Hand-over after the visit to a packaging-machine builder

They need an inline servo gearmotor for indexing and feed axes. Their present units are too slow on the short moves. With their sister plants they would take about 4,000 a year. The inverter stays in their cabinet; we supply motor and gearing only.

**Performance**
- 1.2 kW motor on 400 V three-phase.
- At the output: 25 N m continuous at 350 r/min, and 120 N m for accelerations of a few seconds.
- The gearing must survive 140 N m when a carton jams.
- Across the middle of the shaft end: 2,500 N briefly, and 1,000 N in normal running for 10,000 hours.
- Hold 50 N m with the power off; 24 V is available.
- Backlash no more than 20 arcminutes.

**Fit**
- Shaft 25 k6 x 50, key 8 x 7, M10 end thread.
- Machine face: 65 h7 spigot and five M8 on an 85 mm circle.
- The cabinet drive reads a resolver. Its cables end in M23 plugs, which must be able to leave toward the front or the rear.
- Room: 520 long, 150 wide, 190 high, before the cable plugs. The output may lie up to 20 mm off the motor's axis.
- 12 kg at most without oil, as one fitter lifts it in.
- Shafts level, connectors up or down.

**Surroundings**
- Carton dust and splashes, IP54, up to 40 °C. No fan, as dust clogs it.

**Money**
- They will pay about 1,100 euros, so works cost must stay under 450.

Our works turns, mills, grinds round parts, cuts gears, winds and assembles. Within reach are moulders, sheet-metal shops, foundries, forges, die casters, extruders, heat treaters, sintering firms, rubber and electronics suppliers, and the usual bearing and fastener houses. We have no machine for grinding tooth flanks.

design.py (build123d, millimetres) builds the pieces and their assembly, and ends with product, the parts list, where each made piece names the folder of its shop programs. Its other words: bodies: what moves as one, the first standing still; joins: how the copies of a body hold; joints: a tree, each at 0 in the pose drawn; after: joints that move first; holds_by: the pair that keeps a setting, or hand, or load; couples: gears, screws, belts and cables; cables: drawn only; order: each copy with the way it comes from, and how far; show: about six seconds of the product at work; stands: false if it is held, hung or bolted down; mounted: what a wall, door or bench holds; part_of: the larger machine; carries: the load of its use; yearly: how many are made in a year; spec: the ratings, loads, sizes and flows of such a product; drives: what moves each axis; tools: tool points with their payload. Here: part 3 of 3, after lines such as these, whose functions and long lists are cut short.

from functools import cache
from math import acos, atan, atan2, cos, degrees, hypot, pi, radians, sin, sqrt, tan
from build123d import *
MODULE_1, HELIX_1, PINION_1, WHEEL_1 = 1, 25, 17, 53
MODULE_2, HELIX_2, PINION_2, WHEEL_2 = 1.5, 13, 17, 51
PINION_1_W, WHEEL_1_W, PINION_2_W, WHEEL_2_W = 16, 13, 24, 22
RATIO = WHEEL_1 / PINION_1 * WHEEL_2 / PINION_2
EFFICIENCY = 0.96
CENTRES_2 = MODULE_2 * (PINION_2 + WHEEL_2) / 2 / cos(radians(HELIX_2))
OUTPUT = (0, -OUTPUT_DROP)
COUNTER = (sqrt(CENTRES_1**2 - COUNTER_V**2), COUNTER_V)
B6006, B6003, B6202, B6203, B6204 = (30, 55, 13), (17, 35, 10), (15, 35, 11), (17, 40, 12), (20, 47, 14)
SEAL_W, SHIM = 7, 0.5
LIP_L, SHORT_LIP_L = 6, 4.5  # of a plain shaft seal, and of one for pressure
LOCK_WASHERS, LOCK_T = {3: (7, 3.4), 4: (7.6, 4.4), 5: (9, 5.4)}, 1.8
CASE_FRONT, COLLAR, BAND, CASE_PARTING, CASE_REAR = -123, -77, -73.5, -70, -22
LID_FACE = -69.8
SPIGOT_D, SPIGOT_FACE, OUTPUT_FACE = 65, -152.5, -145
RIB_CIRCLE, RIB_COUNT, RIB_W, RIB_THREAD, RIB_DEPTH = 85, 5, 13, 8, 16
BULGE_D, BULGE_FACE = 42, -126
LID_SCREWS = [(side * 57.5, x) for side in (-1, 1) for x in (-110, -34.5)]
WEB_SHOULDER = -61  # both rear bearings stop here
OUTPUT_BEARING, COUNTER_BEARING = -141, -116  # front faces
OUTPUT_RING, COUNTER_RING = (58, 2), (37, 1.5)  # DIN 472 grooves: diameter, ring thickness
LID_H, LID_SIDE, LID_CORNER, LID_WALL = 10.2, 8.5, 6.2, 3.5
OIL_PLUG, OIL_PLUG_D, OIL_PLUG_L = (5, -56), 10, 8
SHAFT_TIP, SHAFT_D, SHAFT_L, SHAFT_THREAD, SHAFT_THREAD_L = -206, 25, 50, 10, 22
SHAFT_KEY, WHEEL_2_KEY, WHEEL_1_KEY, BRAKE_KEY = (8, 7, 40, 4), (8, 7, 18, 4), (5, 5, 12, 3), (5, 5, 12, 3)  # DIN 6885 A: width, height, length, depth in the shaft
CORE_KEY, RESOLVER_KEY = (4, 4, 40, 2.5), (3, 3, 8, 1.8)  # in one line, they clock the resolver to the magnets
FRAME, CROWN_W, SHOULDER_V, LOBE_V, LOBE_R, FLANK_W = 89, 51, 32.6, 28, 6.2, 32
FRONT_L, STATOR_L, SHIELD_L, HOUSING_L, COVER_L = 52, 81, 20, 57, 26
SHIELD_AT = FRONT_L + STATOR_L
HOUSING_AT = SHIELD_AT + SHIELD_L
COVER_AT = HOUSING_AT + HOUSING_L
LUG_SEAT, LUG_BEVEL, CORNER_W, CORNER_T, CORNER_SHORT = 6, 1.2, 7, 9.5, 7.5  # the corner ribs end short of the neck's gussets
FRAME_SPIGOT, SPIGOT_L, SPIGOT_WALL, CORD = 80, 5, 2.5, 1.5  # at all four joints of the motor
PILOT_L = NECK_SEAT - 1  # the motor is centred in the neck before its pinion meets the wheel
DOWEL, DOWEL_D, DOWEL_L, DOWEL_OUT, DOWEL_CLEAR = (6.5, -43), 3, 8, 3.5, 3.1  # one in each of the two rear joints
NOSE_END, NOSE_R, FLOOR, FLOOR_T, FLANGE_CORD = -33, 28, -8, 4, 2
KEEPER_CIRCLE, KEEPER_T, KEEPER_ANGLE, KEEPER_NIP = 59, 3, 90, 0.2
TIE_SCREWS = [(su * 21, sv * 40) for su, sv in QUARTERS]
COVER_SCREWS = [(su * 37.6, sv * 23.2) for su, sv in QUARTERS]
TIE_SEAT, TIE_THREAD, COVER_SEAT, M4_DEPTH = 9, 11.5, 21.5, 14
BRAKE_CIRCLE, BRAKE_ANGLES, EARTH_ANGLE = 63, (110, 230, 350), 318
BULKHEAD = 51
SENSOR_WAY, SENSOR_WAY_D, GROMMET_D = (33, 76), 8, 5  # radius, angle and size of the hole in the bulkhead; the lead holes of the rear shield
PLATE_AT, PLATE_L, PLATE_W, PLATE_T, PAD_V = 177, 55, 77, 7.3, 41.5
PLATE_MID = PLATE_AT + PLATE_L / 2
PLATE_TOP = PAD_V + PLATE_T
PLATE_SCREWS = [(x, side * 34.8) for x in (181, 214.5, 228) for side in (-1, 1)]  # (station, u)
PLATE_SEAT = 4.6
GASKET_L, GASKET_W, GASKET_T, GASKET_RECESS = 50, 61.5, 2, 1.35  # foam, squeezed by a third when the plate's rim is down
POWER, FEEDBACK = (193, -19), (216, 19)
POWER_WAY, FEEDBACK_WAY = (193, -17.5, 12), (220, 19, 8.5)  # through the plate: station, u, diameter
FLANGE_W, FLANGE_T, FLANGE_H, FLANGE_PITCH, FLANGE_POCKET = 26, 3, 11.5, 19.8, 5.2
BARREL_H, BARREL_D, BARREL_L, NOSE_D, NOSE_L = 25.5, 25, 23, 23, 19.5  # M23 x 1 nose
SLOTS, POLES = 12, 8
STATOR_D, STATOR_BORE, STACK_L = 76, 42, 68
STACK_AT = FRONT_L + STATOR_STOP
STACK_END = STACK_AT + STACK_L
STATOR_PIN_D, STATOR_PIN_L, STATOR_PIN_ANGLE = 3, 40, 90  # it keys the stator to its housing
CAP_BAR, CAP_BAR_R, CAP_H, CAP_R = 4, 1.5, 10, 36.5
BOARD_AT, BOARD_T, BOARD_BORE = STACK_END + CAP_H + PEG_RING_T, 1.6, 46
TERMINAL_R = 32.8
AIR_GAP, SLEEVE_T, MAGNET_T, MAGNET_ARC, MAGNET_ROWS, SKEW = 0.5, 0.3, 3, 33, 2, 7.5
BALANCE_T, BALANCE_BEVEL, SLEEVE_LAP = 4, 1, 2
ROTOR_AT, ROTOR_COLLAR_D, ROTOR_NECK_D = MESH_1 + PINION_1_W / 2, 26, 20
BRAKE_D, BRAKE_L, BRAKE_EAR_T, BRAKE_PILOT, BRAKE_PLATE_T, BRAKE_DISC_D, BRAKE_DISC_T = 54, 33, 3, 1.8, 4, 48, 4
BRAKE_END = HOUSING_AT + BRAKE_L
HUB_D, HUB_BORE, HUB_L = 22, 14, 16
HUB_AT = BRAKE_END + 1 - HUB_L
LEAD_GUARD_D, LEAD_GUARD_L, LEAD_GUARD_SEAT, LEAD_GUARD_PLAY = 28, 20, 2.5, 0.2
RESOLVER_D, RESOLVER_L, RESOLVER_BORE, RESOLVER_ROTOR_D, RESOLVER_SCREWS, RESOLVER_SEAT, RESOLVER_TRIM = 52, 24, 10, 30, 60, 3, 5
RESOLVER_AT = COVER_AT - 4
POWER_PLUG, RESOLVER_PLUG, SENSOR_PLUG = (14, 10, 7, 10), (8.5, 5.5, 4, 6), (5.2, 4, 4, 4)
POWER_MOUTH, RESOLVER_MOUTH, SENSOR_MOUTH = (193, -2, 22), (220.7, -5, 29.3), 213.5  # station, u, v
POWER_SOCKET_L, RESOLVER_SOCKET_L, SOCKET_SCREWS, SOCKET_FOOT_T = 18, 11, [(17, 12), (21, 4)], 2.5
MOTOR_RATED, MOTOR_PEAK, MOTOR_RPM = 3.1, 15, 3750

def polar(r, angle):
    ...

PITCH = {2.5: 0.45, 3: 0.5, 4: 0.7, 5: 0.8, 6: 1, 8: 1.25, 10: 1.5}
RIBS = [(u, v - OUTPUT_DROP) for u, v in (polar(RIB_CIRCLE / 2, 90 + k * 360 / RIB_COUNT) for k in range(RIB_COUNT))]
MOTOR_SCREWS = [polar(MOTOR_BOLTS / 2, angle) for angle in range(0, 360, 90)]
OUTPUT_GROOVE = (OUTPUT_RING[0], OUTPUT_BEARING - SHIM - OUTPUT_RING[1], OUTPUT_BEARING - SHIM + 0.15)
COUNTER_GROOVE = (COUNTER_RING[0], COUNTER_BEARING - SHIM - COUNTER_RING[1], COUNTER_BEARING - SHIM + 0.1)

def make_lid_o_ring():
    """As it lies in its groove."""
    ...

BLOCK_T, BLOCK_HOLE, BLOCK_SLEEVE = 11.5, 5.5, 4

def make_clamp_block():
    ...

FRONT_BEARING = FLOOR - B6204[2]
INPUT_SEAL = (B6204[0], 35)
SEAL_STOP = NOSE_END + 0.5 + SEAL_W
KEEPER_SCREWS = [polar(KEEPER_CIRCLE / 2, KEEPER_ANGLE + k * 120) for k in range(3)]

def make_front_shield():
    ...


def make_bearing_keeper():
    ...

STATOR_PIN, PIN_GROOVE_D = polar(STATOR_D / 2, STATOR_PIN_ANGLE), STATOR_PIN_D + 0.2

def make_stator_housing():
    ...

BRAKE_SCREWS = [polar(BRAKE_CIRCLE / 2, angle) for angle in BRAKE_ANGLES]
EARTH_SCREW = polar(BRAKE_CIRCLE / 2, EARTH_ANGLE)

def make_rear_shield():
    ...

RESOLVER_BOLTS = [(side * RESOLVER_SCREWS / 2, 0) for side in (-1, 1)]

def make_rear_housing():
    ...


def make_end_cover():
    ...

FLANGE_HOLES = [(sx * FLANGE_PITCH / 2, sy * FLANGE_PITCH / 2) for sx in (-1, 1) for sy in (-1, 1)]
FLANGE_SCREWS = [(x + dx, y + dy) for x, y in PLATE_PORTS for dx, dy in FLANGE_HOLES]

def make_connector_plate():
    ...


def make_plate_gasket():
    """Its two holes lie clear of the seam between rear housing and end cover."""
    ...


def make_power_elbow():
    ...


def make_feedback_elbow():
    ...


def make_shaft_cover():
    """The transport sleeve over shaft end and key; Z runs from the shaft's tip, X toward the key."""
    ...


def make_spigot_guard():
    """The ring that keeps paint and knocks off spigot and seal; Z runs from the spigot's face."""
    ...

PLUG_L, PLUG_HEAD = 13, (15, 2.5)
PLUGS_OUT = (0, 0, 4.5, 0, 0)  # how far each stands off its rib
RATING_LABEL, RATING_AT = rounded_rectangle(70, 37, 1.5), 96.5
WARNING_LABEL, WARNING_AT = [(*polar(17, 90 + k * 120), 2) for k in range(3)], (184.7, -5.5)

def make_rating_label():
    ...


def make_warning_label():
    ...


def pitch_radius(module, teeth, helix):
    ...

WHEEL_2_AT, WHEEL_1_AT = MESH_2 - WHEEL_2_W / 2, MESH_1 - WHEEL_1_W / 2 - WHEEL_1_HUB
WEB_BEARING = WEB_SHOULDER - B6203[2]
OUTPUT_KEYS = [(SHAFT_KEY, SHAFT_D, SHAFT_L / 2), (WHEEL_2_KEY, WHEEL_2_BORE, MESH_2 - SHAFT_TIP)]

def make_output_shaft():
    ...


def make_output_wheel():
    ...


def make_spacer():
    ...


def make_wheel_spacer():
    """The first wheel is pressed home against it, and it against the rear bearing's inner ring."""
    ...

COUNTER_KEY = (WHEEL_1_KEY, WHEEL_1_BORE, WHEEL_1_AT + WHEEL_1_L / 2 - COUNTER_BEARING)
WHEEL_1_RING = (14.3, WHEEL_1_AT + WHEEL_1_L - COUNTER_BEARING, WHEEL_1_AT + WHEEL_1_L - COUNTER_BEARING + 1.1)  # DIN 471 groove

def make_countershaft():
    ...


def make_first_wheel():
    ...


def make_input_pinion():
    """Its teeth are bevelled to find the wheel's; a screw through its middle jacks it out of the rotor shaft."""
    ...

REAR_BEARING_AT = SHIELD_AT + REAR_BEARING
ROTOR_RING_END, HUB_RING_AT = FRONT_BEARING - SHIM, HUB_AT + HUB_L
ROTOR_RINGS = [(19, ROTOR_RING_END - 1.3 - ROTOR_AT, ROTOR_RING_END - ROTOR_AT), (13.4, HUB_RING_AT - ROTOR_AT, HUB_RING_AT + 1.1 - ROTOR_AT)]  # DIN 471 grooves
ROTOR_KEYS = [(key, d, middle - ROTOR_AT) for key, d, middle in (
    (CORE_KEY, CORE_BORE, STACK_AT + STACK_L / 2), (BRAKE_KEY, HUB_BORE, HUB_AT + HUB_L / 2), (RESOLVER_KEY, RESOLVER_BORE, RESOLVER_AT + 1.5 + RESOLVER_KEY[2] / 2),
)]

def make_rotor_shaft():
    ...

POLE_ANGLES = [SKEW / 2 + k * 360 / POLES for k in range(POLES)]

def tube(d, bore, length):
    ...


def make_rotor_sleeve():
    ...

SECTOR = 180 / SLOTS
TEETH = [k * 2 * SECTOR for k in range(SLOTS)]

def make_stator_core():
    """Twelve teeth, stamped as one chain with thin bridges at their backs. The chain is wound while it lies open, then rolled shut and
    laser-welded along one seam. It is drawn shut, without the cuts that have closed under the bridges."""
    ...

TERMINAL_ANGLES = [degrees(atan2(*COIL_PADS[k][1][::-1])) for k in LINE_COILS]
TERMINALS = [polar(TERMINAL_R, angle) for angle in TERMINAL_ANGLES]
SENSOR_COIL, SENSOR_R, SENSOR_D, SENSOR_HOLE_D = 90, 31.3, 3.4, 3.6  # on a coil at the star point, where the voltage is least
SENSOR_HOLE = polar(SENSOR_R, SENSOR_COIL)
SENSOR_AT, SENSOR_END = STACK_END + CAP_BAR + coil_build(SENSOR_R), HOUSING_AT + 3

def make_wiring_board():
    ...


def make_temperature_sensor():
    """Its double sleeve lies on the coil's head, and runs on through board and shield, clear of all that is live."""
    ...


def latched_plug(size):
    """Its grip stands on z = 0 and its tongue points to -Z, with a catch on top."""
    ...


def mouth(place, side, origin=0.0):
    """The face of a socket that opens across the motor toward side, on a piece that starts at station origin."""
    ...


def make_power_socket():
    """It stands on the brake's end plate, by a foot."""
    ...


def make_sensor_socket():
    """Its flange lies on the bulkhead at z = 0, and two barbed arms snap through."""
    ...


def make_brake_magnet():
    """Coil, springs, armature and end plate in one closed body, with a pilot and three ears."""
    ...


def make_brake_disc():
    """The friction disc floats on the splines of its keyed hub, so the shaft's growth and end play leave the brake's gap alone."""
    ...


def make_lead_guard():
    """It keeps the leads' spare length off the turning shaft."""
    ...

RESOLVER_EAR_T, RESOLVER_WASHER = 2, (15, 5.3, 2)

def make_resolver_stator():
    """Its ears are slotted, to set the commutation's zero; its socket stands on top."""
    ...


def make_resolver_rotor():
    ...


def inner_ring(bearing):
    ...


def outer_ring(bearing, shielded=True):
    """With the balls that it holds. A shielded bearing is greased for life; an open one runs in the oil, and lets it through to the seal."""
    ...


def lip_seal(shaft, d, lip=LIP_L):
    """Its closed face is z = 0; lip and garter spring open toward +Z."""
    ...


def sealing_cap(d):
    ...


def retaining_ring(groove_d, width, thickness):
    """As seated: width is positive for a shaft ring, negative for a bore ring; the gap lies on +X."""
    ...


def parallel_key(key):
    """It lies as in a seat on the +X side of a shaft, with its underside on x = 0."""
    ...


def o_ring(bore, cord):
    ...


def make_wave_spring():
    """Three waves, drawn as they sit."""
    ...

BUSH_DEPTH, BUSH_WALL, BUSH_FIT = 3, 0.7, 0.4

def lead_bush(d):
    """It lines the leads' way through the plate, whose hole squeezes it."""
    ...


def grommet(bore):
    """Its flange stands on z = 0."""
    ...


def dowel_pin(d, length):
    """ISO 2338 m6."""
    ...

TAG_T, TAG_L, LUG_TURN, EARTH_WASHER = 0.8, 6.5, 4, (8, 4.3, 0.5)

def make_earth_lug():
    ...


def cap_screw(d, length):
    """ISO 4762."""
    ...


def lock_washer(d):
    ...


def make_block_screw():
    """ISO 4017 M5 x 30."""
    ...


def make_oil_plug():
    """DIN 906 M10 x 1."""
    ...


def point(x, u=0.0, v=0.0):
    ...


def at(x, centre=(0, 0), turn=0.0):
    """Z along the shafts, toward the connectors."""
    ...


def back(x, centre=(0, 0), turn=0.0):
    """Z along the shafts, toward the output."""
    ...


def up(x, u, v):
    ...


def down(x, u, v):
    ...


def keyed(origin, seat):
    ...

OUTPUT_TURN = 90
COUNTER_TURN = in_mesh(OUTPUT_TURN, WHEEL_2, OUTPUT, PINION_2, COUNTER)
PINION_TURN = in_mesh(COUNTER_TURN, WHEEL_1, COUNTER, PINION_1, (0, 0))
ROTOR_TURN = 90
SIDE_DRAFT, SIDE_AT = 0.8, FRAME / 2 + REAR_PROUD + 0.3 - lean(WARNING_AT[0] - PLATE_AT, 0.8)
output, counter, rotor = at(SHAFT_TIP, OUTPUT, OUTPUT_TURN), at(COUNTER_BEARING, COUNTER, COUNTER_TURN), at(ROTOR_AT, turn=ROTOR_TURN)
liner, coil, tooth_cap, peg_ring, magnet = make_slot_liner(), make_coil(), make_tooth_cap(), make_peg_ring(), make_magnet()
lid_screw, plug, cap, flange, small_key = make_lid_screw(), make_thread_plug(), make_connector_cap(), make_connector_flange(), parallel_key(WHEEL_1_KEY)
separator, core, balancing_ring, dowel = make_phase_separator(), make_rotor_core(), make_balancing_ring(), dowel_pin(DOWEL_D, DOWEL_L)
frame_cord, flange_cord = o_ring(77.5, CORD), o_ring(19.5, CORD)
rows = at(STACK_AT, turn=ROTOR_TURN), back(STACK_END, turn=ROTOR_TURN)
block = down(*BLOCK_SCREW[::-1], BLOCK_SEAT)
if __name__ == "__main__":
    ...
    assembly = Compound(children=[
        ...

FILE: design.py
        down(CASE_PARTING, 0, LID_FACE) * make_lid_o_ring(),  # Lid O-ring-1
        *[down(x, u, LID_FACE - LID_CORNER) * lid_screw for u, x in LID_SCREWS],  # Lid screw
        down(OIL_PLUG[1], OIL_PLUG[0], LID_FACE - LID_H + 1) * make_oil_plug(),  # Oil plug-1
        block * make_clamp_block(),  # Clamp block-1
        block * Pos(0, 0, BLOCK_T) * tube(10, 5.3, BLOCK_SLEEVE),  # Block sleeve-1
        block * Pos(0, 0, BLOCK_T + BLOCK_SLEEVE) * lock_washer(5),  # Lock washer-1
        block * Pos(0, 0, BLOCK_T + BLOCK_SLEEVE + LOCK_T) * make_block_screw(),  # Block screw-1
        at(SPIGOT_FACE, OUTPUT) * make_spigot_guard(),  # Spigot guard-1
        *[back(OUTPUT_FACE - out, rib) * plug for rib, out in zip(RIBS, PLUGS_OUT)],  # Thread plug
        output * make_output_shaft(),  # Output shaft-1
        output * make_shaft_cover(),  # Shaft cover-1
        keyed(output, OUTPUT_KEYS[0]) * parallel_key(SHAFT_KEY),  # Shaft key-1
        keyed(output, OUTPUT_KEYS[1]) * parallel_key(WHEEL_2_KEY),  # Wheel key-1
        at(WHEEL_2_AT, OUTPUT, OUTPUT_TURN) * make_output_wheel(),  # Output wheel-1
        at(WHEEL_2_AT + WHEEL_2_W, OUTPUT) * make_spacer(),  # Spacer-1
        at(OUTPUT_BEARING, OUTPUT) * inner_ring(B6006),  # Bearing 6006 inner ring-1
        at(OUTPUT_BEARING, OUTPUT) * outer_ring(B6006, shielded=False),  # Bearing 6006 outer ring-1
        at(WEB_BEARING, OUTPUT) * inner_ring(B6203),  # Bearing 6203 inner ring-1
        at(WEB_BEARING, OUTPUT) * outer_ring(B6203, shielded=False),  # Bearing 6203 outer ring-1
        at(OUTPUT_BEARING - SHIM, OUTPUT) * tube(B6006[1] - 0.1, 45, SHIM),  # Output shim-1
        at(OUTPUT_GROOVE[1], OUTPUT, 90) * retaining_ring(OUTPUT_RING[0], -5, OUTPUT_RING[1]),  # Output retaining ring-1
        at(SPIGOT_FACE + 0.5, OUTPUT) * lip_seal(*B6006[:2]),  # Output seal-1
        counter * make_countershaft(),  # Countershaft-1
        keyed(counter, COUNTER_KEY) * small_key,  # Small key-1
        at(WEB_SHOULDER, COUNTER) * make_wheel_spacer(),  # Wheel spacer-1
        at(WHEEL_1_AT, COUNTER, COUNTER_TURN) * make_first_wheel(),  # First wheel-1
        counter * Pos(0, 0, WHEEL_1_RING[1]) * Rot(0, 0, 180) * retaining_ring(WHEEL_1_RING[0], 2.2, 1),  # Wheel retaining ring-1
        at(COUNTER_BEARING, COUNTER) * inner_ring(B6202),  # Bearing 6202 inner ring-1
        at(COUNTER_BEARING, COUNTER) * outer_ring(B6202),  # Bearing 6202 outer ring-1
        at(WEB_SHOULDER - B6003[2], COUNTER) * inner_ring(B6003),  # Bearing 6003 inner ring-1
        at(WEB_SHOULDER - B6003[2], COUNTER) * outer_ring(B6003),  # Bearing 6003 outer ring-1
        at(COUNTER_BEARING - SHIM, COUNTER) * tube(B6202[1] - 0.1, 25, SHIM),  # Countershaft shim-1
        at(COUNTER_GROOVE[1], COUNTER, 90) * retaining_ring(COUNTER_RING[0], -3.4, COUNTER_RING[1]),  # Countershaft retaining ring-1
        at(BULGE_FACE + 0.5, COUNTER) * sealing_cap(B6202[1]),  # Sealing cap-1
        at(0) * make_front_shield(),  # Front shield-1
        *[at(LUG_SEAT, hole) * cap_screw(6, 16) for hole in MOTOR_SCREWS],  # Motor screw
        at(-PILOT_L / 2) * o_ring(76.5, FLANGE_CORD),  # Flange O-ring-1
        back(SEAL_STOP) * lip_seal(*INPUT_SEAL, SHORT_LIP_L),  # Input seal-1
        at(FLOOR) * make_bearing_keeper(),  # Bearing keeper-1
        *[at(FLOOR + KEEPER_T, hole) * lock_washer(4) for hole in KEEPER_SCREWS],  # Keeper lock washer
        *[at(FLOOR + KEEPER_T + LOCK_T, hole) * cap_screw(4, 12) for hole in KEEPER_SCREWS],  # Keeper screw
        at(FRONT_BEARING) * inner_ring(B6204),  # Bearing 6204 inner ring-1
        at(FRONT_BEARING) * outer_ring(B6204),  # Bearing 6204 outer ring-1
        at(ROTOR_RING_END) * tube(28, B6204[0] + 0.05, SHIM),  # Rotor shim-1
        at(ROTOR_RING_END - 1.2) * retaining_ring(ROTOR_RINGS[0][0], 2.6, 1.2),  # Rotor retaining ring-1
        at(ROTOR_AT - PINION_1_W, turn=PINION_TURN) * make_input_pinion(),  # Input pinion-1
        rotor * make_rotor_shaft(),  # Rotor shaft-1
        keyed(rotor, ROTOR_KEYS[0]) * parallel_key(CORE_KEY),  # Core key-1
        *[row * core for row in rows],  # Rotor core
        *[at(x) * balancing_ring for x in (STACK_AT - BALANCE_T, STACK_END)],  # Balancing ring
        *[row * Rot(0, 0, angle) * magnet for row in rows for angle in POLE_ANGLES],  # Magnet
        at(STACK_AT - SLEEVE_LAP) * make_rotor_sleeve(),  # Rotor sleeve-1
        at(FRONT_L) * make_stator_housing(),  # Stator housing-1
        *[at(x) * frame_cord for x in (FRONT_L + SPIGOT_L / 2, SHIELD_AT - SPIGOT_L / 2)],  # Stator O-ring
        at(STACK_AT) * make_stator_core(),  # Stator core-1
        at(STACK_AT + (STACK_L - STATOR_PIN_L) / 2, STATOR_PIN) * dowel_pin(STATOR_PIN_D, STATOR_PIN_L),  # Stator pin-1
        *[place(x, turn=angle) * liner for place, x in ((at, STACK_AT), (back, STACK_END)) for angle in TEETH],  # Slot liner
        *[place(x, turn=angle) * tooth_cap for place, x in ((back, STACK_AT), (at, STACK_END)) for angle in TEETH],  # Tooth cap
        *[at(STACK_AT, turn=angle) * coil for angle in TEETH],  # Coil
        *[at(STACK_AT, turn=angle + SECTOR - 90) * separator for angle in TEETH],  # Phase separator
        *[place * peg_ring for place in (back(STACK_AT - CAP_H), at(STACK_END + CAP_H))],  # Peg ring
        at(BOARD_AT) * make_wiring_board(),  # Wiring board-1
        at(SENSOR_AT, SENSOR_HOLE, SENSOR_COIL) * make_temperature_sensor(),  # Temperature sensor-1
        at(SHIELD_AT) * make_rear_shield(),  # Rear shield-1
        *[at(SHIELD_AT + TIE_SEAT, hole) * cap_screw(4, 100) for hole in TIE_SCREWS],  # Tie screw
        *[at(HOUSING_AT, hole) * grommet(3.2) for hole in TERMINALS],  # Phase grommet
        at(HOUSING_AT, SENSOR_HOLE) * grommet(SENSOR_HOLE_D),  # Sensor grommet-1
        at(REAR_BEARING_AT) * inner_ring(B6202),  # Bearing 6202 inner ring-2
        at(REAR_BEARING_AT) * outer_ring(B6202),  # Bearing 6202 outer ring-2
        at(REAR_BEARING_AT + B6202[2]) * make_wave_spring(),  # Wave spring-1
        at(HOUSING_AT) * make_brake_magnet(),  # Brake magnet-1
        at(HUB_AT, turn=ROTOR_TURN) * make_brake_disc(),  # Brake disc-1
        keyed(rotor, ROTOR_KEYS[1]) * small_key,  # Small key-2
        at(HUB_AT - SHIM) * tube(20, HUB_BORE + 0.05, SHIM),  # Brake shim-1
        at(HUB_RING_AT, turn=-90) * retaining_ring(ROTOR_RINGS[1][0], 2.1, 1),  # Brake retaining ring-1
        *[at(HOUSING_AT + BRAKE_EAR_T, hole) * lock_washer(4) for hole in BRAKE_SCREWS],  # Brake lock washer
        *[at(HOUSING_AT + BRAKE_EAR_T + LOCK_T, hole) * cap_screw(4, 12) for hole in BRAKE_SCREWS],  # Brake screw
        at(BRAKE_END - LEAD_GUARD_SEAT) * make_lead_guard(),  # Lead guard-1
        at(BRAKE_END) * make_power_socket(),  # Power socket-1
        *[at(BRAKE_END + SOCKET_FOOT_T, hole) * cap_screw(3, 6) for hole in SOCKET_SCREWS],  # Socket screw
        at(0) * mouth(POWER_MOUTH, -1) * latched_plug(POWER_PLUG),  # Power plug-1
        at(HOUSING_AT, EARTH_SCREW, EARTH_ANGLE + LUG_TURN) * make_earth_lug(),  # Earth lug-1
        at(HOUSING_AT + TAG_T, EARTH_SCREW) * tube(*EARTH_WASHER),  # Earth washer-1

        at(HOUSING_AT + TAG_T + EARTH_WASHER[2], EARTH_SCREW) * cap_screw(4, 8),  # Earth screw-1
        at(HOUSING_AT) * make_rear_housing(),  # Rear housing-1
        *[at(x) * frame_cord for x in (HOUSING_AT + SPIGOT_L / 2, COVER_AT + SPIGOT_L / 2)],  # Rear O-ring
        *[at(x + DOWEL_OUT - DOWEL_L, DOWEL) * dowel for x in (HOUSING_AT, COVER_AT)],  # Dowel
        at(HOUSING_AT + BULKHEAD, polar(*SENSOR_WAY)) * make_sensor_socket(),  # Sensor socket-1
        at(SENSOR_MOUTH, polar(*SENSOR_WAY)) * latched_plug(SENSOR_PLUG),  # Sensor plug-1
        at(RESOLVER_AT) * make_resolver_stator(),  # Resolver stator-1
        at(RESOLVER_AT, turn=ROTOR_TURN) * make_resolver_rotor(),  # Resolver rotor-1
        keyed(rotor, ROTOR_KEYS[2]) * parallel_key(RESOLVER_KEY),  # Resolver key-1
        at(0) * mouth(RESOLVER_MOUTH, 1) * latched_plug(RESOLVER_PLUG),  # Resolver plug-1
        *[at(RESOLVER_AT + RESOLVER_SEAT + RESOLVER_EAR_T, hole) * lock_washer(3) for hole in RESOLVER_BOLTS],  # Resolver lock washer
        *[at(RESOLVER_AT + RESOLVER_SEAT + RESOLVER_EAR_T + LOCK_T, hole) * cap_screw(3, 8) for hole in RESOLVER_BOLTS],  # Resolver screw
        at(RESOLVER_AT + RESOLVER_L) * tube(*RESOLVER_WASHER),  # Resolver washer-1
        at(RESOLVER_AT + RESOLVER_L + RESOLVER_WASHER[2]) * lock_washer(5),  # Lock washer-2
        at(RESOLVER_AT + RESOLVER_L + RESOLVER_WASHER[2] + LOCK_T) * cap_screw(5, 12),  # Resolver bolt-1
        at(COVER_AT) * make_end_cover(),  # End cover-1
        *[at(COVER_AT + COVER_SEAT, hole) * cap_screw(4, 90) for hole in COVER_SCREWS],  # Cover screw
        up(*POWER_WAY[:2], PAD_V - BUSH_DEPTH) * lead_bush(POWER_WAY[2]),  # Power bush-1
        up(*FEEDBACK_WAY[:2], PAD_V - BUSH_DEPTH) * lead_bush(FEEDBACK_WAY[2]),  # Feedback bush-1
        up(PLATE_MID, 0, PAD_V - (GASKET_T - GASKET_RECESS) / 2) * make_plate_gasket(),  # Plate gasket-1
        up(PLATE_MID, 0, PAD_V) * make_connector_plate(),  # Connector plate-1
        *[up(x, u, PAD_V + PLATE_SEAT) * cap_screw(2.5, 10) for x, u in PLATE_SCREWS],  # Plate screw
        *[up(x, u, PLATE_TOP + 0.58) * flange_cord for x, u in (POWER, FEEDBACK)],  # Connector O-ring
        up(*POWER, PLATE_TOP) * flange,  # Power flange-1
        up(*POWER, PLATE_TOP) * make_power_elbow(),  # Power elbow-1
        up(*FEEDBACK, PLATE_TOP) * flange,  # Feedback flange-1
        up(*FEEDBACK, PLATE_TOP) * make_feedback_elbow(),  # Feedback elbow-1
        *[up(PLATE_MID + x, u, PLATE_TOP + FLANGE_T) * cap_screw(2.5, 8) for x, u in FLANGE_SCREWS],  # Connector screw
        *[at(x + BARREL_L + 0.3, (u, PLATE_TOP + BARREL_H)) * cap for x, u in (POWER, FEEDBACK)],  # Connector cap
        up(RATING_AT, 0, FRAME / 2) * make_rating_label(),  # Rating label-1
        up(WARNING_AT[0], -SIDE_AT, WARNING_AT[1]) * Rot(0, 0, SIDE_DRAFT) * Rot(90, 0, 0) * make_warning_label(),  # Warning label-1
    ])

# ---------------------------------------------------------------- product

BLACK, GROUND, BLACK_PLASTIC, WHITE_PLASTIC, RED_RUBBER = "#17181c paint", "steel", "#17181c plastic", "white plastic", "#b0452c rubber"
FORWARD, REARWARD, UPWARD, DOWNWARD, NEAR, FAR = [-1, 0, 0], [1, 0, 0], [0, 0, 1], [0, 0, -1], [0, -1, 0], [0, 1, 0]
DIE_CAST, GEAR_STEEL = "aluminium A380", "case-hardening steel 16MnCr5"


def made(folder, material, finish, **more):
    return {"folder": folder, "material": material, "finish": finish, **more}


def bought(name, material, finish, **more):
    return {"bought": name, "material": material, "finish": finish, **more}


def male(d, pitch, length):
    return [{"male": True, "d": d, "pitch": pitch, "from": [0, 0, 0], "to": [0, 0, -length]}]


def copies(name, count):
    return [f"{name}-{k + 1}" for k in range(count)]


def rings(size, copy=1):
    return [f"Bearing {size} {ring} ring-{copy}" for ring in ("inner", "outer")]


def put(what, way=None, travel=None, **more):
    return {"put": what if isinstance(what, list) else [what], **({"from": way, "travel": travel} if way else {}), **more}


def radial(angle):
    return [0, *polar(1, angle)]


def lead(d, finish, *through):
    return {"d": d, "finish": finish, "through": [list(stop) for stop in through]}


def stop(x, u, v, way):
    return "frame", point(x, u, v), way


def along(x, radius, angle, way=FORWARD):
    return stop(x, *polar(radius, angle), way)


def round_at(x, radius, angle, sense):
    """A lead that runs round the motor's axis."""
    return along(x, radius, angle, radial(angle + 90 * sense))


def contact(body, connector, k, count):
    """Leads leave a receptacle as a bundle round its swivel's axis, and twist with it."""
    dx, du = 0.9 * (k - (count - 1) / 2), 1.3 * (-1) ** k
    return body, point(connector[0] + dx, connector[1] + du, PLATE_TOP + 16), DOWNWARD


def power_pigtail(k):
    """Down through the plate, and in a loop beside the lead guard to the plug."""
    d, colour, dx = POWER_LEADS[k]
    x, u, v = POWER_MOUTH[0] + dx, POWER_MOUTH[1] - POWER_PLUG[3], POWER_MOUTH[2]
    return lead(
        d, colour, contact("power elbow", POWER, k, len(POWER_LEADS)), stop(x, POWER_WAY[1], PLATE_TOP, DOWNWARD), stop(x, POWER_WAY[1], PAD_V - BUSH_DEPTH, DOWNWARD),
        stop(x, -24, 25, [0, -1, -1.3]), stop(x, -33, 3, DOWNWARD), stop(x, -26, -4, FAR), stop(x, -19, 3, UPWARD), stop(x, -19, v - 7, UPWARD), stop(x, u, v, FAR),
    )


def power_lead(k, *way):
    """From the back of the socket, forward past the brake."""
    d, colour, dx = POWER_LEADS[k]
    x, u, v = POWER_MOUTH[0] + dx, POWER_MOUTH[1] + POWER_SOCKET_L, POWER_MOUTH[2]
    return lead(d, colour, stop(x, u, v, FAR), stop(BRAKE_END - 2, u + x - BRAKE_END + 2, v, FORWARD), *way)


def feedback_pigtail(k, x, du, outer, inner, *end):
    """Down through the plate, and in a loop round the resolver to a plug."""
    d, colour = FEEDBACK_LEADS[k]
    port, middle = (min(x, FEEDBACK_WAY[0] + 2.9), FEEDBACK_WAY[1] + du), (outer + inner) / 2
    return lead(
        d, colour, contact("feedback elbow", FEEDBACK, k, len(FEEDBACK_LEADS)), stop(*port, PLATE_TOP, DOWNWARD), stop(*port, PAD_V - BUSH_DEPTH, DOWNWARD),
        round_at(x, outer, 43, -1), round_at(x, outer, 10, -1), along(x, middle, 10 - degrees((outer - inner) / 2 / middle), radial(182)), round_at(x, inner, 10, 1), round_at(x, inner, 50, 1), *end,
    )


def wound_tooth(k):
    return [
        put(f"Tooth cap-{k + 1}", FORWARD, 15), put(f"Tooth cap-{k + 1 + SLOTS}", REARWARD, 15),
        put(f"Slot liner-{k + 1}", REARWARD, 90), put(f"Slot liner-{k + 1 + SLOTS}", REARWARD, 90), put(f"Coil-{k + 1}", in_place="wound"),
    ]


OUT_OF_MESH = [0, *(6 * (o - c) / CENTRES_2 for o, c in zip(OUTPUT, COUNTER))]
PINION_LEAD = -2 * pi * pitch_radius(MODULE_1, PINION_1, HELIX_1) / tan(radians(HELIX_1))
POWER_CONNECTOR = "M23 angled swivel power receptacle, 6 contacts, 630 V 30 A"
FEEDBACK_CONNECTOR = "M23 angled swivel signal receptacle, 12 contacts, 160 V 7 A"
BRAKE = "spring-applied holding brake 24 V 16 W, 6 N m"
RESOLVER = "frameless resolver size 21 with 6-pole socket, one pole pair, 7 V 4 kHz"
# diameter, colour and place in the plug: the brake's two leads, U, V, W and earth
POWER_LEADS = [(1.2, "red rubber", -4.5), (1.2, "blue rubber", -3.2), (1.8, "brown rubber", -1.6), (1.8, "black rubber", 0.3), (1.8, "grey rubber", 2.2), (1.8, "#8fb020 rubber", 4.1)]
FEEDBACK_LEADS = [(1.6, "red rubber"), (1.6, "yellow rubber"), (1.6, "blue rubber"), (1, "white rubber"), (1, "brown rubber")]
SENSOR_U, SENSOR_V = polar(*SENSOR_WAY)
EARTH_TAG = [a + b for a, b in zip(EARTH_SCREW, polar(TAG_L, EARTH_ANGLE + LUG_TURN + 90))]

product = {
    "name": "Inline helical servo gearmotor",
    "yearly": 4000,
    "pieces": {
        "Gear case": made("gear_case", "aluminium A356", BLACK),
        "Lid": made("lid", DIE_CAST, BLACK),
        "Clamp block": made("clamp_block", "aluminium 6061-T6", BLACK),
        "Output shaft": made("output_shaft", "alloy steel 42CrMo4", GROUND),
        "Output wheel": made("output_wheel", GEAR_STEEL, GROUND),
        "Spacer": made("spacer", "free-cutting steel 11SMnPb30", GROUND),
        "Wheel spacer": made("wheel_spacer", "free-cutting steel 11SMnPb30", GROUND),
        "Countershaft": made("countershaft", GEAR_STEEL, GROUND),
        "First wheel": made("first_wheel", GEAR_STEEL, GROUND),
        "Input pinion": made("input_pinion", GEAR_STEEL, GROUND),
        "Front shield": made("front_shield", DIE_CAST, BLACK),
        "Bearing keeper": made("bearing_keeper", "galvanised steel DX51D", "zinc steel"),
        "Stator housing": made("stator_housing", "aluminium 6063-T6", BLACK),
        "Rear shield": made("rear_shield", DIE_CAST, BLACK),
        "Rear housing": made("rear_housing", DIE_CAST, BLACK),
        "End cover": made("end_cover", DIE_CAST, BLACK),
        "Connector plate": made("connector_plate", DIE_CAST, BLACK),
        "Plate gasket": made("plate_gasket", "foam", "black rubber"),  # closed-cell EPDM
        "Rotor shaft": made("rotor_shaft", "alloy steel 42CrMo4", GROUND),
        "Rotor core": made("rotor_core", "sintered steel", "grey steel"),
        "Balancing ring": made("balancing_ring", "brass C360", "brass"),
        "Tooth cap": made("tooth_cap", "PPS-GF40", "#e6dfc8 plastic"),
        "Peg ring": made("peg_ring", "PPS-GF40", "#e6dfc8 plastic"),
        "Wiring board": made("wiring_board", "FR4", "green plastic"),
        "Shaft cover": made("shaft_cover", "LDPE", BLACK_PLASTIC, flexible=True),
        "Spigot guard": made("spigot_guard", "LDPE", BLACK_PLASTIC, flexible=True),
        "Connector cap": made("connector_cap", "LDPE", BLACK_PLASTIC, flexible=True),
        "Rating label": made("rating_label", "PET", "white plastic"),
        "Warning label": made("warning_label", "PET", "#d6c414 plastic"),
        "Stator core": bought("interlocked lamination stack, chain of 12 linked teeth, electrical steel M270-35A", "steel", "grey steel", grams=1010),
        "Slot liner": bought("aramid slot paper 0.2, class H", "aramid paper", "#e8d9a8 plastic", grams=0.3),
        "Phase separator": bought("aramid phase paper 0.25, class H", "aramid paper", "#e8d9a8 plastic", grams=0.2),
        # only the wire is bought: it is wound on each capped tooth and drawn as one solid
        "Coil": bought("enamelled copper wire 0.63, grade 2, class H, 72 turns", "copper", "copper", grams=35),
        "Magnet": bought("NdFeB arc magnet N38UH", "neodymium alloy", "nickel", grams=8.2),
        "Rotor sleeve": bought("glass-fibre sleeve 41 x 0.3", "glass fibre", "#2a2a26 plastic", grams=5),
        "Temperature sensor": bought("winding temperature sensor KTY83-110 in a double aramid-polyester sleeve, reinforced insulation 4 kV", "epoxy", "#3060b0 plastic", grams=0.5),
        "Brake magnet": bought(BRAKE, "steel", "zinc steel", grams=410, threads=[
            {"male": False, "d": 3, "pitch": PITCH[3], "from": [u, v, BRAKE_L], "to": [u, v, BRAKE_L - BRAKE_PLATE_T]} for u, v in SOCKET_SCREWS
        ]),
        "Brake disc": bought(BRAKE, "steel", "blackened steel", grams=45),
        "Lead guard": bought("glass-epoxy insulating tube 28 x 1, cut to length", "glass fibre", "#b9c47a plastic", grams=3),
        "Power socket": bought("keyed 6-pole socket with screw foot, 600 V 9 A, 20 A peak", "PBT-GF30", WHITE_PLASTIC, grams=4),
        "Power plug": bought("keyed 6-pole latching plug, 600 V 9 A, 20 A peak", "PBT-GF30", WHITE_PLASTIC, grams=3),
        "Resolver plug": bought("keyed 6-pole latching signal plug", "PBT-GF30", WHITE_PLASTIC, grams=0.6),
        "Sensor socket": bought("keyed 2-pole snap-in signal socket for an 8 hole", "PBT-GF30", WHITE_PLASTIC, grams=0.6),
        "Sensor plug": bought("keyed 2-pole latching signal plug", "PBT-GF30", WHITE_PLASTIC, grams=0.2),
        "Resolver stator": bought(RESOLVER, "steel", "steel", grams=170),
        "Resolver rotor": bought(RESOLVER, "steel", "copper", grams=75),
        "Power flange": bought(POWER_CONNECTOR, "zinc", BLACK, grams=21),
        "Power elbow": bought(POWER_CONNECTOR, "zinc", BLACK, grams=75),
        "Feedback flange": bought(FEEDBACK_CONNECTOR, "zinc", BLACK, grams=21),
        "Feedback elbow": bought(FEEDBACK_CONNECTOR, "zinc", BLACK, grams=70),
        "Power bush": bought("silicone insulating tube 11 x 0.7, cut to length", "silicone", RED_RUBBER),
        "Feedback bush": bought("silicone insulating tube 7.5 x 0.7, cut to length", "silicone", RED_RUBBER),
        "Phase grommet": bought("push-in grommet for a 5 hole, bore 3.2", "silicone", RED_RUBBER),
        "Sensor grommet": bought("push-in grommet for a 5 hole, bore 3.6", "silicone", RED_RUBBER),
        "Earth lug": bought("flag ring terminal M4, 1 mm2", "copper", "tin", grams=1),
        **{f"Bearing {size} {ring} ring": {"bought": f"BEARING {size}"} for size in (6003, 6202, 6203, 6204) for ring in ("inner", "outer")},
        "Bearing 6006 inner ring": bought("deep-groove ball bearing 6006, 30 x 55 x 13", "bearing steel 100Cr6", "steel", grams=40),
        "Bearing 6006 outer ring": bought("deep-groove ball bearing 6006, 30 x 55 x 13", "bearing steel 100Cr6", "steel", grams=78),
        "Wave spring": bought("wave spring washer 34.4 x 28.4 x 0.4, free height 3", "spring steel", "blackened steel", grams=1, flexible=True),
        "Output seal": bought("radial shaft seal DIN 3760 A 30 x 55 x 7", "rubber NBR", "black rubber", grams=16),
        "Input seal": bought("pressure radial shaft seal TCV 20 x 35 x 7, short lip, 2 bar at 4000 r/min", "rubber FKM", "#6b3a26 rubber", grams=7),
        "Sealing cap": bought("bore sealing cap 35 x 7", "rubber NBR", "black rubber", grams=9),
        "Lid O-ring": bought("O-ring cord 2, joined to 396 round", "rubber NBR", "black rubber"),
        "Flange O-ring": {"bought": "ORING 76.5x2", "material": "rubber NBR"},
        "Stator O-ring": {"bought": "ORING 77.5x1.5", "material": "rubber FKM"},
        "Rear O-ring": {"bought": "ORING 77.5x1.5", "material": "rubber FKM"},
        "Connector O-ring": {"bought": "ORING 19.5x1.5", "material": "rubber FKM"},
        "Shaft key": bought("parallel key DIN 6885 A 8 x 7 x 40", "steel C45", "steel"),
        "Wheel key": bought("parallel key DIN 6885 A 8 x 7 x 18", "steel C45", "steel"),
        "Small key": bought("parallel key DIN 6885 A 5 x 5 x 12", "steel C45", "steel"),
        "Core key": bought("parallel key DIN 6885 A 4 x 4 x 40", "steel C45", "steel"),
        "Resolver key": bought("parallel key DIN 6885 A 3 x 3 x 8", "steel C45", "steel"),
        "Stator pin": {"bought": "ISO2338 3x40"},
        "Dowel": {"bought": "ISO2338 3x8"},
        "Rotor shim": bought("shim ring DIN 988 20 x 28 x 0.5", "steel", "steel"),
        "Brake shim": bought("shim ring DIN 988 14 x 20 x 0.5", "steel", "steel"),
        "Output shim": bought("shim ring DIN 988 45 x 55 x 0.5", "steel", "steel"),
        "Countershaft shim": bought("shim ring DIN 988 25 x 35 x 0.5", "steel", "steel"),
        **{f"{name} retaining ring": bought(f"circlip DIN {size}", "spring steel", "blackened steel", flexible=True) for name, size in (
            ("Output", "472 55 x 2"), ("Countershaft", "472 35 x 1.5"), ("Wheel", "471 15 x 1"), ("Rotor", "471 20 x 1.2"), ("Brake", "471 14 x 1"),
        )},
        # The oil plug tightens and seals on its 1 : 16 taper thread, with sealant; it is drawn straight, and the oil not at all
        "Oil plug": bought("screw plug DIN 906 M10 x 1", "steel", BLACK, threads=male(OIL_PLUG_D, 1, OIL_PLUG_L)),
        "Thread plug": bought("thread protection plug M8", "HDPE", BLACK_PLASTIC, threads=male(RIB_THREAD, PITCH[RIB_THREAD], PLUG_L)),
        "Lid screw": bought("low head socket screw DIN 7984 M6 x 16", "steel", BLACK, threads=male(6, 1, 16)),
        "Motor screw": {"bought": "ISO4762 M6x16", "finish": BLACK},
        "Block screw": {"bought": "ISO4017 M5x30"},
        "Block sleeve": bought("spacer sleeve 5.3 x 10 x 4", "steel", "zinc steel"),
        "Lock washer": bought("wedge-locking washer M5", "steel", "zinc steel"),
        "Keeper lock washer": bought("wedge-locking washer M4", "steel", "zinc steel"),
        "Brake lock washer": bought("wedge-locking washer M4", "steel", "zinc steel"),
        "Resolver lock washer": bought("wedge-locking washer M3", "steel", "zinc steel"),
        "Keeper screw": {"bought": "ISO4762 M4x12"},
        "Tie screw": {"bought": "ISO4762 M4x100"},
        "Brake screw": {"bought": "ISO4762 M4x12"},
        "Earth screw": {"bought": "ISO4762 M4x8"},
        "Earth washer": bought("serrated lock washer DIN 6798 A 4.3", "spring steel", "zinc steel"),
        "Socket screw": {"bought": "ISO4762 M3x6"},
        "Resolver screw": {"bought": "ISO4762 M3x8"},
        "Resolver bolt": {"bought": "ISO4762 M5x12"},
        "Resolver washer": bought("heavy washer DIN 7349 M5", "steel", "zinc steel"),
        "Cover screw": {"bought": "ISO4762 M4x90", "finish": BLACK},
        "Plate screw": {"bought": "ISO4762 M2.5x10", "finish": BLACK},
        # their holes run through the plate outside the O-rings: the sealant closes the threads
        "Connector screw": bought("socket cap screw ISO 4762 M2.5 x 8, pre-coated with thread sealant for 150 C", "steel", BLACK, threads=male(2.5, PITCH[2.5], 8)),
    },
    "bodies": {
        "frame": ["Gear case-1"],
        "output": ["Output shaft-1", "Shaft cover-1", "Shaft key-1", "Wheel key-1", "Output wheel-1", "Spacer-1", rings(6006)[0], rings(6203)[0]],
        "countershaft": ["Countershaft-1", "Small key-1", "Wheel spacer-1", "First wheel-1", "Wheel retaining ring-1", rings(6202)[0], rings(6003)[0]],
        "rotor": [
            "Rotor shaft-1", "Input pinion-1", "Core key-1", *copies("Rotor core", MAGNET_ROWS), *copies("Balancing ring", 2), *copies("Magnet", POLES * MAGNET_ROWS), "Rotor sleeve-1",
            "Rotor shim-1", "Rotor retaining ring-1", rings(6204)[0], rings(6202, 2)[0], "Brake disc-1", "Small key-2", "Brake shim-1", "Brake retaining ring-1",
            "Resolver rotor-1", "Resolver key-1", "Resolver washer-1", "Lock washer-2", "Resolver bolt-1",
        ],
        "power elbow": ["Power elbow-1", "Connector cap-1"],
        "feedback elbow": ["Feedback elbow-1", "Connector cap-2"],
    },
    "joins": [
        *[[copy, "Output shaft-1", "press"] for copy in ("Output wheel-1", "Shaft key-1", "Wheel key-1", rings(6006)[0], rings(6203)[0])],
        *[[copy, "Countershaft-1", "press"] for copy in ("First wheel-1", "Small key-1", rings(6202)[0], rings(6003)[0])],
        *[[copy, "Rotor shaft-1", "press"] for copy in (
            "Input pinion-1", *copies("Rotor core", MAGNET_ROWS), *copies("Balancing ring", 2), "Core key-1", "Small key-2", "Resolver key-1", rings(6204)[0], rings(6202, 2)[0],
        )],
        ["Output seal-1", "Gear case-1", "press"], ["Sealing cap-1", "Gear case-1", "press"], ["Input seal-1", "Front shield-1", "press"],
        ["Power bush-1", "Connector plate-1", "press"], ["Feedback bush-1", "Connector plate-1", "press"],
        # the guard is bonded into the brake's recess with class H epoxy
        ["Lead guard-1", "Brake magnet-1", "glue"],
        *[[copy, "Rear shield-1", "press"] for copy in (*copies("Phase grommet", 3), "Sensor grommet-1", "Dowel-1")], ["Dowel-2", "Rear housing-1", "press"],
        ["Power plug-1", "Power socket-1", "snap"], ["Resolver plug-1", "Resolver stator-1", "snap"],
        ["Sensor plug-1", "Sensor socket-1", "snap"], ["Sensor socket-1", "Rear housing-1", "snap"],
        *[[f"Magnet-{k + 1}", other, "glue"] for k in range(POLES * MAGNET_ROWS) for other in (f"Rotor core-{k // POLES + 1}", "Rotor sleeve-1")],
        # the housing is heated to 180 C and shrunk on the closed core
        ["Stator core-1", "Stator housing-1", "press"],
        # the impregnating resin bonds pin, caps, papers and coils to the core, and the peg rings to the caps
        *[[copy, "Stator core-1", "glue"] for copy in ("Stator pin-1", *copies("Tooth cap", 2 * SLOTS), *copies("Slot liner", 2 * SLOTS))],
        *[[f"Phase separator-{k + 1}", f"Slot liner-{k + 1}", "glue"] for k in range(SLOTS)],
        *[[f"Coil-{k + 1}", f"Slot liner-{k + 1}", "glue"] for k in range(SLOTS)],
        *[[f"Peg ring-{k // SLOTS + 1}", f"Tooth cap-{k + 1}", "glue"] for k in range(2 * SLOTS)],
        *[[copy, "Wiring board-1", "solder"] for copy in copies("Coil", SLOTS)],
        ["Temperature sensor-1", f"Coil-{TEETH.index(SENSOR_COIL) + 1}", "glue"],
        ["Connector cap-1", "Power elbow-1", "press"], ["Connector cap-2", "Feedback elbow-1", "press"],
        ["Shaft cover-1", "Output shaft-1", "press"], ["Spigot guard-1", "Gear case-1", "press"],
        ["Rating label-1", "Stator housing-1", "glue"], ["Warning label-1", "Rear housing-1", "glue"],
    ],
    "joints": [
        {"name": "output", "type": "hinge", "on": "frame", "moves": "output", "at": point(OUTPUT_BEARING, *OUTPUT), "axis": REARWARD},
        {"name": "countershaft", "type": "hinge", "on": "frame", "moves": "countershaft", "at": point(COUNTER_BEARING, *COUNTER), "axis": REARWARD},
        {"name": "rotor", "type": "hinge", "on": "frame", "moves": "rotor", "at": point(FRONT_BEARING), "axis": REARWARD},
        # each swivel's friction and end stops lie inside the bought receptacle
        {"name": "power swivel", "type": "hinge", "on": "frame", "moves": "power elbow", "at": point(*POWER, PLATE_TOP), "axis": UPWARD, "range": [-255, 15], "holds_by": ["Power flange-1", "Power elbow-1"]},
        {"name": "feedback swivel", "type": "hinge", "on": "frame", "moves": "feedback elbow", "at": point(*FEEDBACK, PLATE_TOP), "axis": UPWARD, "range": [-75, 195], "after": {"power swivel": -120}, "holds_by": ["Feedback flange-1", "Feedback elbow-1"]},
    ],
    "couples": [
        {"follows": "countershaft", "drive": "output", "ratio": -WHEEL_2 / PINION_2, "between": ["Countershaft-1", "Output wheel-1"]},
        {"follows": "rotor", "drive": "countershaft", "ratio": -WHEEL_1 / PINION_1, "between": ["Input pinion-1", "First wheel-1"]},
    ],
    # The brake only holds at rest: 56 N m at the output, twice the rated torque. The peak lasts a few seconds.
    "drives": [{
        "joint": "output", "by": ["Stator core-1", "Rotor sleeve-1"], "brake": True,
        "rated": round(MOTOR_RATED * RATIO * EFFICIENCY), "peak": round(MOTOR_PEAK * RATIO * EFFICIENCY), "speed": round(6 * MOTOR_RPM / RATIO),
    }],
    # A gearmotor has no payload: this is its short-term load across the shaft end; the bearings last 10,000 hours under 1,100 N
    "tools": [{"on": "Output shaft-1", "at": point(SHAFT_TIP + SHAFT_L / 2, *OUTPUT), "payload_kg": 250}],
    # Both rails come from a drive in a cabinet of its own, which also holds the fuses, safe torque off and the brake's switch.
    # 3 x 400 V, 2.5 A, 15 A peak: three power contacts by 0.75 mm2 leads and the power plug to the wiring board and its twelve coils (2.8 ohms a phase); earth to its own screw.
    # 24 V, 0.65 A: power contacts 1, 2 by two leads and the same plug to the brake's release coil.
    # 1 mA sense current: feedback contacts 11, 12 by two leads and the sensor plug to the temperature sensor, on which the drive cuts out.
    # 7 V, 4 kHz: feedback contacts 1-2 by the resolver plug to the resolver; cosine returns on 4-5, sine on 6-7. Each twisted pair is drawn as one cable
    # Each pigtail has 50 mm to spare, for its swivel and for plugging in under the lifted plate.
    "cables": [
        *[power_pigtail(k) for k in range(len(POWER_LEADS))],
        *[power_lead(k, along(178 - 3 * k, BRAKE_D / 2, 48, [-1, *polar(-1, 48)])) for k in (0, 1)],
        *[power_lead(k + 2, *[along(x, TERMINAL_R, angle) for x in (HOUSING_AT + 4, BOARD_AT + BOARD_T)]) for k, angle in enumerate(TERMINAL_ANGLES)],
        power_lead(5, round_at(176, 37, 22, -1), round_at(173, 36.5, -12, -1), stop(HOUSING_AT + 8, *EARTH_TAG, FORWARD)),
        *[feedback_pigtail(k, x, 0, 37.4, 27.2, stop(x, RESOLVER_MOUTH[1] + RESOLVER_PLUG[3], RESOLVER_MOUTH[2], NEAR))
          for k, x in enumerate(RESOLVER_MOUTH[0] + dx for dx in (-2.8, -1.1, 0.6))],
        *[feedback_pigtail(k, 224.5, du, 36.5 + du, 29 - du, stop(SENSOR_MOUTH + SENSOR_PLUG[3], SENSOR_U + du, SENSOR_V, FORWARD)) for k, du in ((3, -0.6), (4, 0.6))],
        *[lead(*FEEDBACK_LEADS[k], stop(HOUSING_AT + BULKHEAD - 2, SENSOR_U + du, SENSOR_V, FORWARD), stop(PLATE_AT, du - 5, SENSOR_R + 3, FORWARD), stop(SENSOR_END, du, SENSOR_R, FORWARD))
          for k, du in ((3, -0.6), (4, 0.6))],
    ],
    "order": [
        {"group": "stator", "steps": [
            # the teeth are capped, lined and wound on the open chain; the peg rings hold it round while its seam is welded
            put("Stator core-1"), *[step for k in range(SLOTS) for step in wound_tooth(k)], put(copies("Phase separator", SLOTS), REARWARD, 95),
            put("Peg ring-1", FORWARD, 15), put("Peg ring-2", REARWARD, 15), put("Temperature sensor-1", REARWARD, 20), put("Wiring board-1", REARWARD, 25),
            put("Stator pin-1", radial(STATOR_PIN_ANGLE), 10), put("Stator housing-1", FORWARD, 100),
        ]},
        {"group": "rotor", "steps": [
            # the brass rings are heated to 250 C and slid on, before the magnets
            put("Rotor shaft-1"), put("Balancing ring-1", REARWARD, 185), put("Core key-1", UPWARD, 15),
            put("Rotor core-1", REARWARD, 180), put("Rotor core-2", REARWARD, 145), put("Balancing ring-2", REARWARD, 110),
            *[put(f"Magnet-{k + 1}", radial(ROTOR_TURN + (-1) ** (k // POLES) * POLE_ANGLES[k % POLES]), 15) for k in range(POLES * MAGNET_ROWS)],
            put("Rotor sleeve-1", REARWARD, 180), put(rings(6204), FORWARD, 40), put("Rotor shim-1", FORWARD, 25), put("Rotor retaining ring-1", FORWARD, 25), put(rings(6202, 2), REARWARD, 100),
        ]},
        {"group": "motor", "steps": [
            put("Front shield-1"), put("Stator O-ring-1", REARWARD, 15), put("Flange O-ring-1", FORWARD, 35),
            put("@rotor", REARWARD, 105), put("Bearing keeper-1", REARWARD, 245),
            put(copies("Keeper lock washer", 3), REARWARD, 245), put(copies("Keeper screw", 3), REARWARD, 250),
            # the pinion is pressed in cold while the shaft's rear end is still bare: the shaft stands on its shoulder there, and no bearing takes the 13 kN
            put("Input seal-1", FORWARD, 25), put("Input pinion-1", FORWARD, 30),
            put("@stator", REARWARD, 190),
            {"group": "rear shield", "steps": [
                put("Rear shield-1"), put("Stator O-ring-2", FORWARD, 15), put("Rear O-ring-1", REARWARD, 15), put("Wave spring-1", FORWARD, 30),
                put([*copies("Phase grommet", 3), "Sensor grommet-1", "Dowel-1"], REARWARD, 15),
            ]},
            put("@rear shield", REARWARD, 110), put(copies("Tie screw", 4), REARWARD, 200),
            put("Brake shim-1", REARWARD, 65), put("Small key-2", UPWARD, 50), put(["Brake magnet-1", "Brake disc-1"], REARWARD, 85),
            put("Brake retaining ring-1", REARWARD, 45), put(copies("Brake lock washer", 3), REARWARD, 85), put(copies("Brake screw", 3), REARWARD, 90), put("Lead guard-1", REARWARD, 50),
            put("Earth lug-1", REARWARD, 85), put("Earth washer-1", REARWARD, 85), put("Earth screw-1", REARWARD, 90),
            put("Power socket-1", REARWARD, 50), put(copies("Socket screw", 2), REARWARD, 50), put("Resolver key-1", UPWARD, 50),
            {"group": "rear housing", "steps": [put("Rear housing-1"), put("Dowel-2", REARWARD, 15)]},
            put("@rear housing", REARWARD, 85), put("Sensor socket-1", path=[[-13, 0, 0], [0, 0, 30]]),
            # the resolver's stator is turned to its zero against a current in the winding, and then screwed tight
            put(["Resolver stator-1", "Resolver rotor-1"], REARWARD, 30), put("Resolver washer-1", REARWARD, 10), put("Lock washer-2", REARWARD, 10), put("Resolver bolt-1", REARWARD, 20),
            put(copies("Resolver lock washer", 2), REARWARD, 30), put(copies("Resolver screw", 2), REARWARD, 35),
            put("Rear O-ring-2", REARWARD, 35), put("End cover-1", REARWARD, 40), put(copies("Cover screw", 4), REARWARD, 110), put("Plate gasket-1", UPWARD, 15),
            {"group": "connector plate", "steps": [
                put("Connector plate-1"), put(["Power bush-1", "Feedback bush-1"], UPWARD, 20), put(copies("Connector O-ring", 2), UPWARD, 10),
                put(["Power flange-1", "Power elbow-1"], UPWARD, 20), put(["Feedback flange-1", "Feedback elbow-1"], UPWARD, 50),
                *[put(f"Connector screw-{k + 1}", path=[[0, 0, 9], [0.6 * dx, 1.25 * dy, 0], [0, 0, 40]]) for k, (dx, dy) in enumerate(2 * FLANGE_HOLES)],
            ]},
            # the receptacles' pigtails are plugged in through the hatches, and the plate is lowered over them
            put("Power plug-1", path=[[0, -8, 0], [0, 0, 35]]), put("Resolver plug-1", path=[[0, 5, 0], [0, 0, 25]]), put("Sensor plug-1", path=[[7, 0, 0], [0, 0, 25]]),
            put("@connector plate", UPWARD, 15), put(copies("Plate screw", len(PLATE_SCREWS)), UPWARD, 55),
        ]},
        {"group": "countershaft", "steps": [put("Countershaft-1"), put(rings(6003), REARWARD, 40), put("Wheel spacer-1", REARWARD, 25), put("Small key-1", radial(COUNTER_TURN), 20)]},
        {"group": "output shaft", "steps": [put("Output shaft-1"), put(rings(6006), FORWARD, 85), put("Wheel key-1", UPWARD, 20)]},
        # While a shaft is pressed into its wheel, a tube through the motor's opening backs the output wheel by way of the 6203's inner ring and the spacer,
        # and a fork through the lid's opening backs the first wheel.
        put("Gear case-1"), put(rings(6203), FORWARD, 100),
        put("First wheel-1", path=[[0, -12, -12], [0, 0, -125]]), put("@countershaft", FORWARD, 120),
        put("Wheel retaining ring-1", path=[[5, 0, 0], [0, -COUNTER[0] / 2, -COUNTER[1] / 2], [45, 0, 0]]),
        put(rings(6202), FORWARD, 55), put("Countershaft shim-1", FORWARD, 45), put("Countershaft retaining ring-1", FORWARD, 45), put("Sealing cap-1", FORWARD, 45),
        put("Output wheel-1", path=[OUT_OF_MESH, [0, 0, -100]]), put("Spacer-1", DOWNWARD, 80), put("@output shaft", FORWARD, 100),
        put("Output shim-1", FORWARD, 70), put("Output retaining ring-1", FORWARD, 70), put("Output seal-1", FORWARD, 70),
        {"group": "lid", "steps": [put("Lid-1"), put("Lid O-ring-1", UPWARD, 10)]}, put("@lid", DOWNWARD, 15), put(copies("Lid screw", 4), DOWNWARD, 25),
        put("@motor", REARWARD, 62, lead=PINION_LEAD, at=point(0)), *[put(f"Motor screw-{k + 1}", path=[[28, 0, 0], [0, *polar(40, 90 * k)]]) for k in range(4)], put("Oil plug-1", DOWNWARD, 15),
        put("Clamp block-1", DOWNWARD, 12), put("Block sleeve-1", DOWNWARD, 10), put("Lock washer-1", DOWNWARD, 10), put("Block screw-1", DOWNWARD, 31),
        put("Spigot guard-1", FORWARD, 70), put(copies("Thread plug", RIB_COUNT), FORWARD, 80), put("Shaft key-1", UPWARD, 15), put("Shaft cover-1", FORWARD, 55),
        put(copies("Connector cap", 2), REARWARD, 45), put("Rating label-1", UPWARD, 20), put("Warning label-1", NEAR, 20),
    ],
    "show": [
        {"move": {"power swivel": -60, "feedback swivel": 60}, "seconds": 0.8},
        {"move": {"output": 90}, "seconds": 0.7}, {"move": {"output": 180}, "seconds": 0.7},
        {"move": {"output": 900}, "seconds": 2, "steady": True}, {"move": {"output": 720}, "seconds": 1},
        {"move": {"power swivel": 0, "feedback swivel": 0}, "seconds": 0.8},
    ],
    "stands": False, "mounted": ["Gear case-1"], "part_of": "packaging machine",
    "carries": [{"on": ["Output shaft-1"], "newtons": 2500}],
    "spec": {
        "size": [468, 135, 169], "grams": 10000,  # the mass is an estimate, without oil
        "mates": [["Gear case-1", "PCD 85"], ["Gear case-1", "M8"], ["Output shaft-1", "M10"]],
        "volts": 400, "watts": 1200, "ip": 54,
        "loads": [{"joint": "output", "newton_metres": 140}],
    },
}
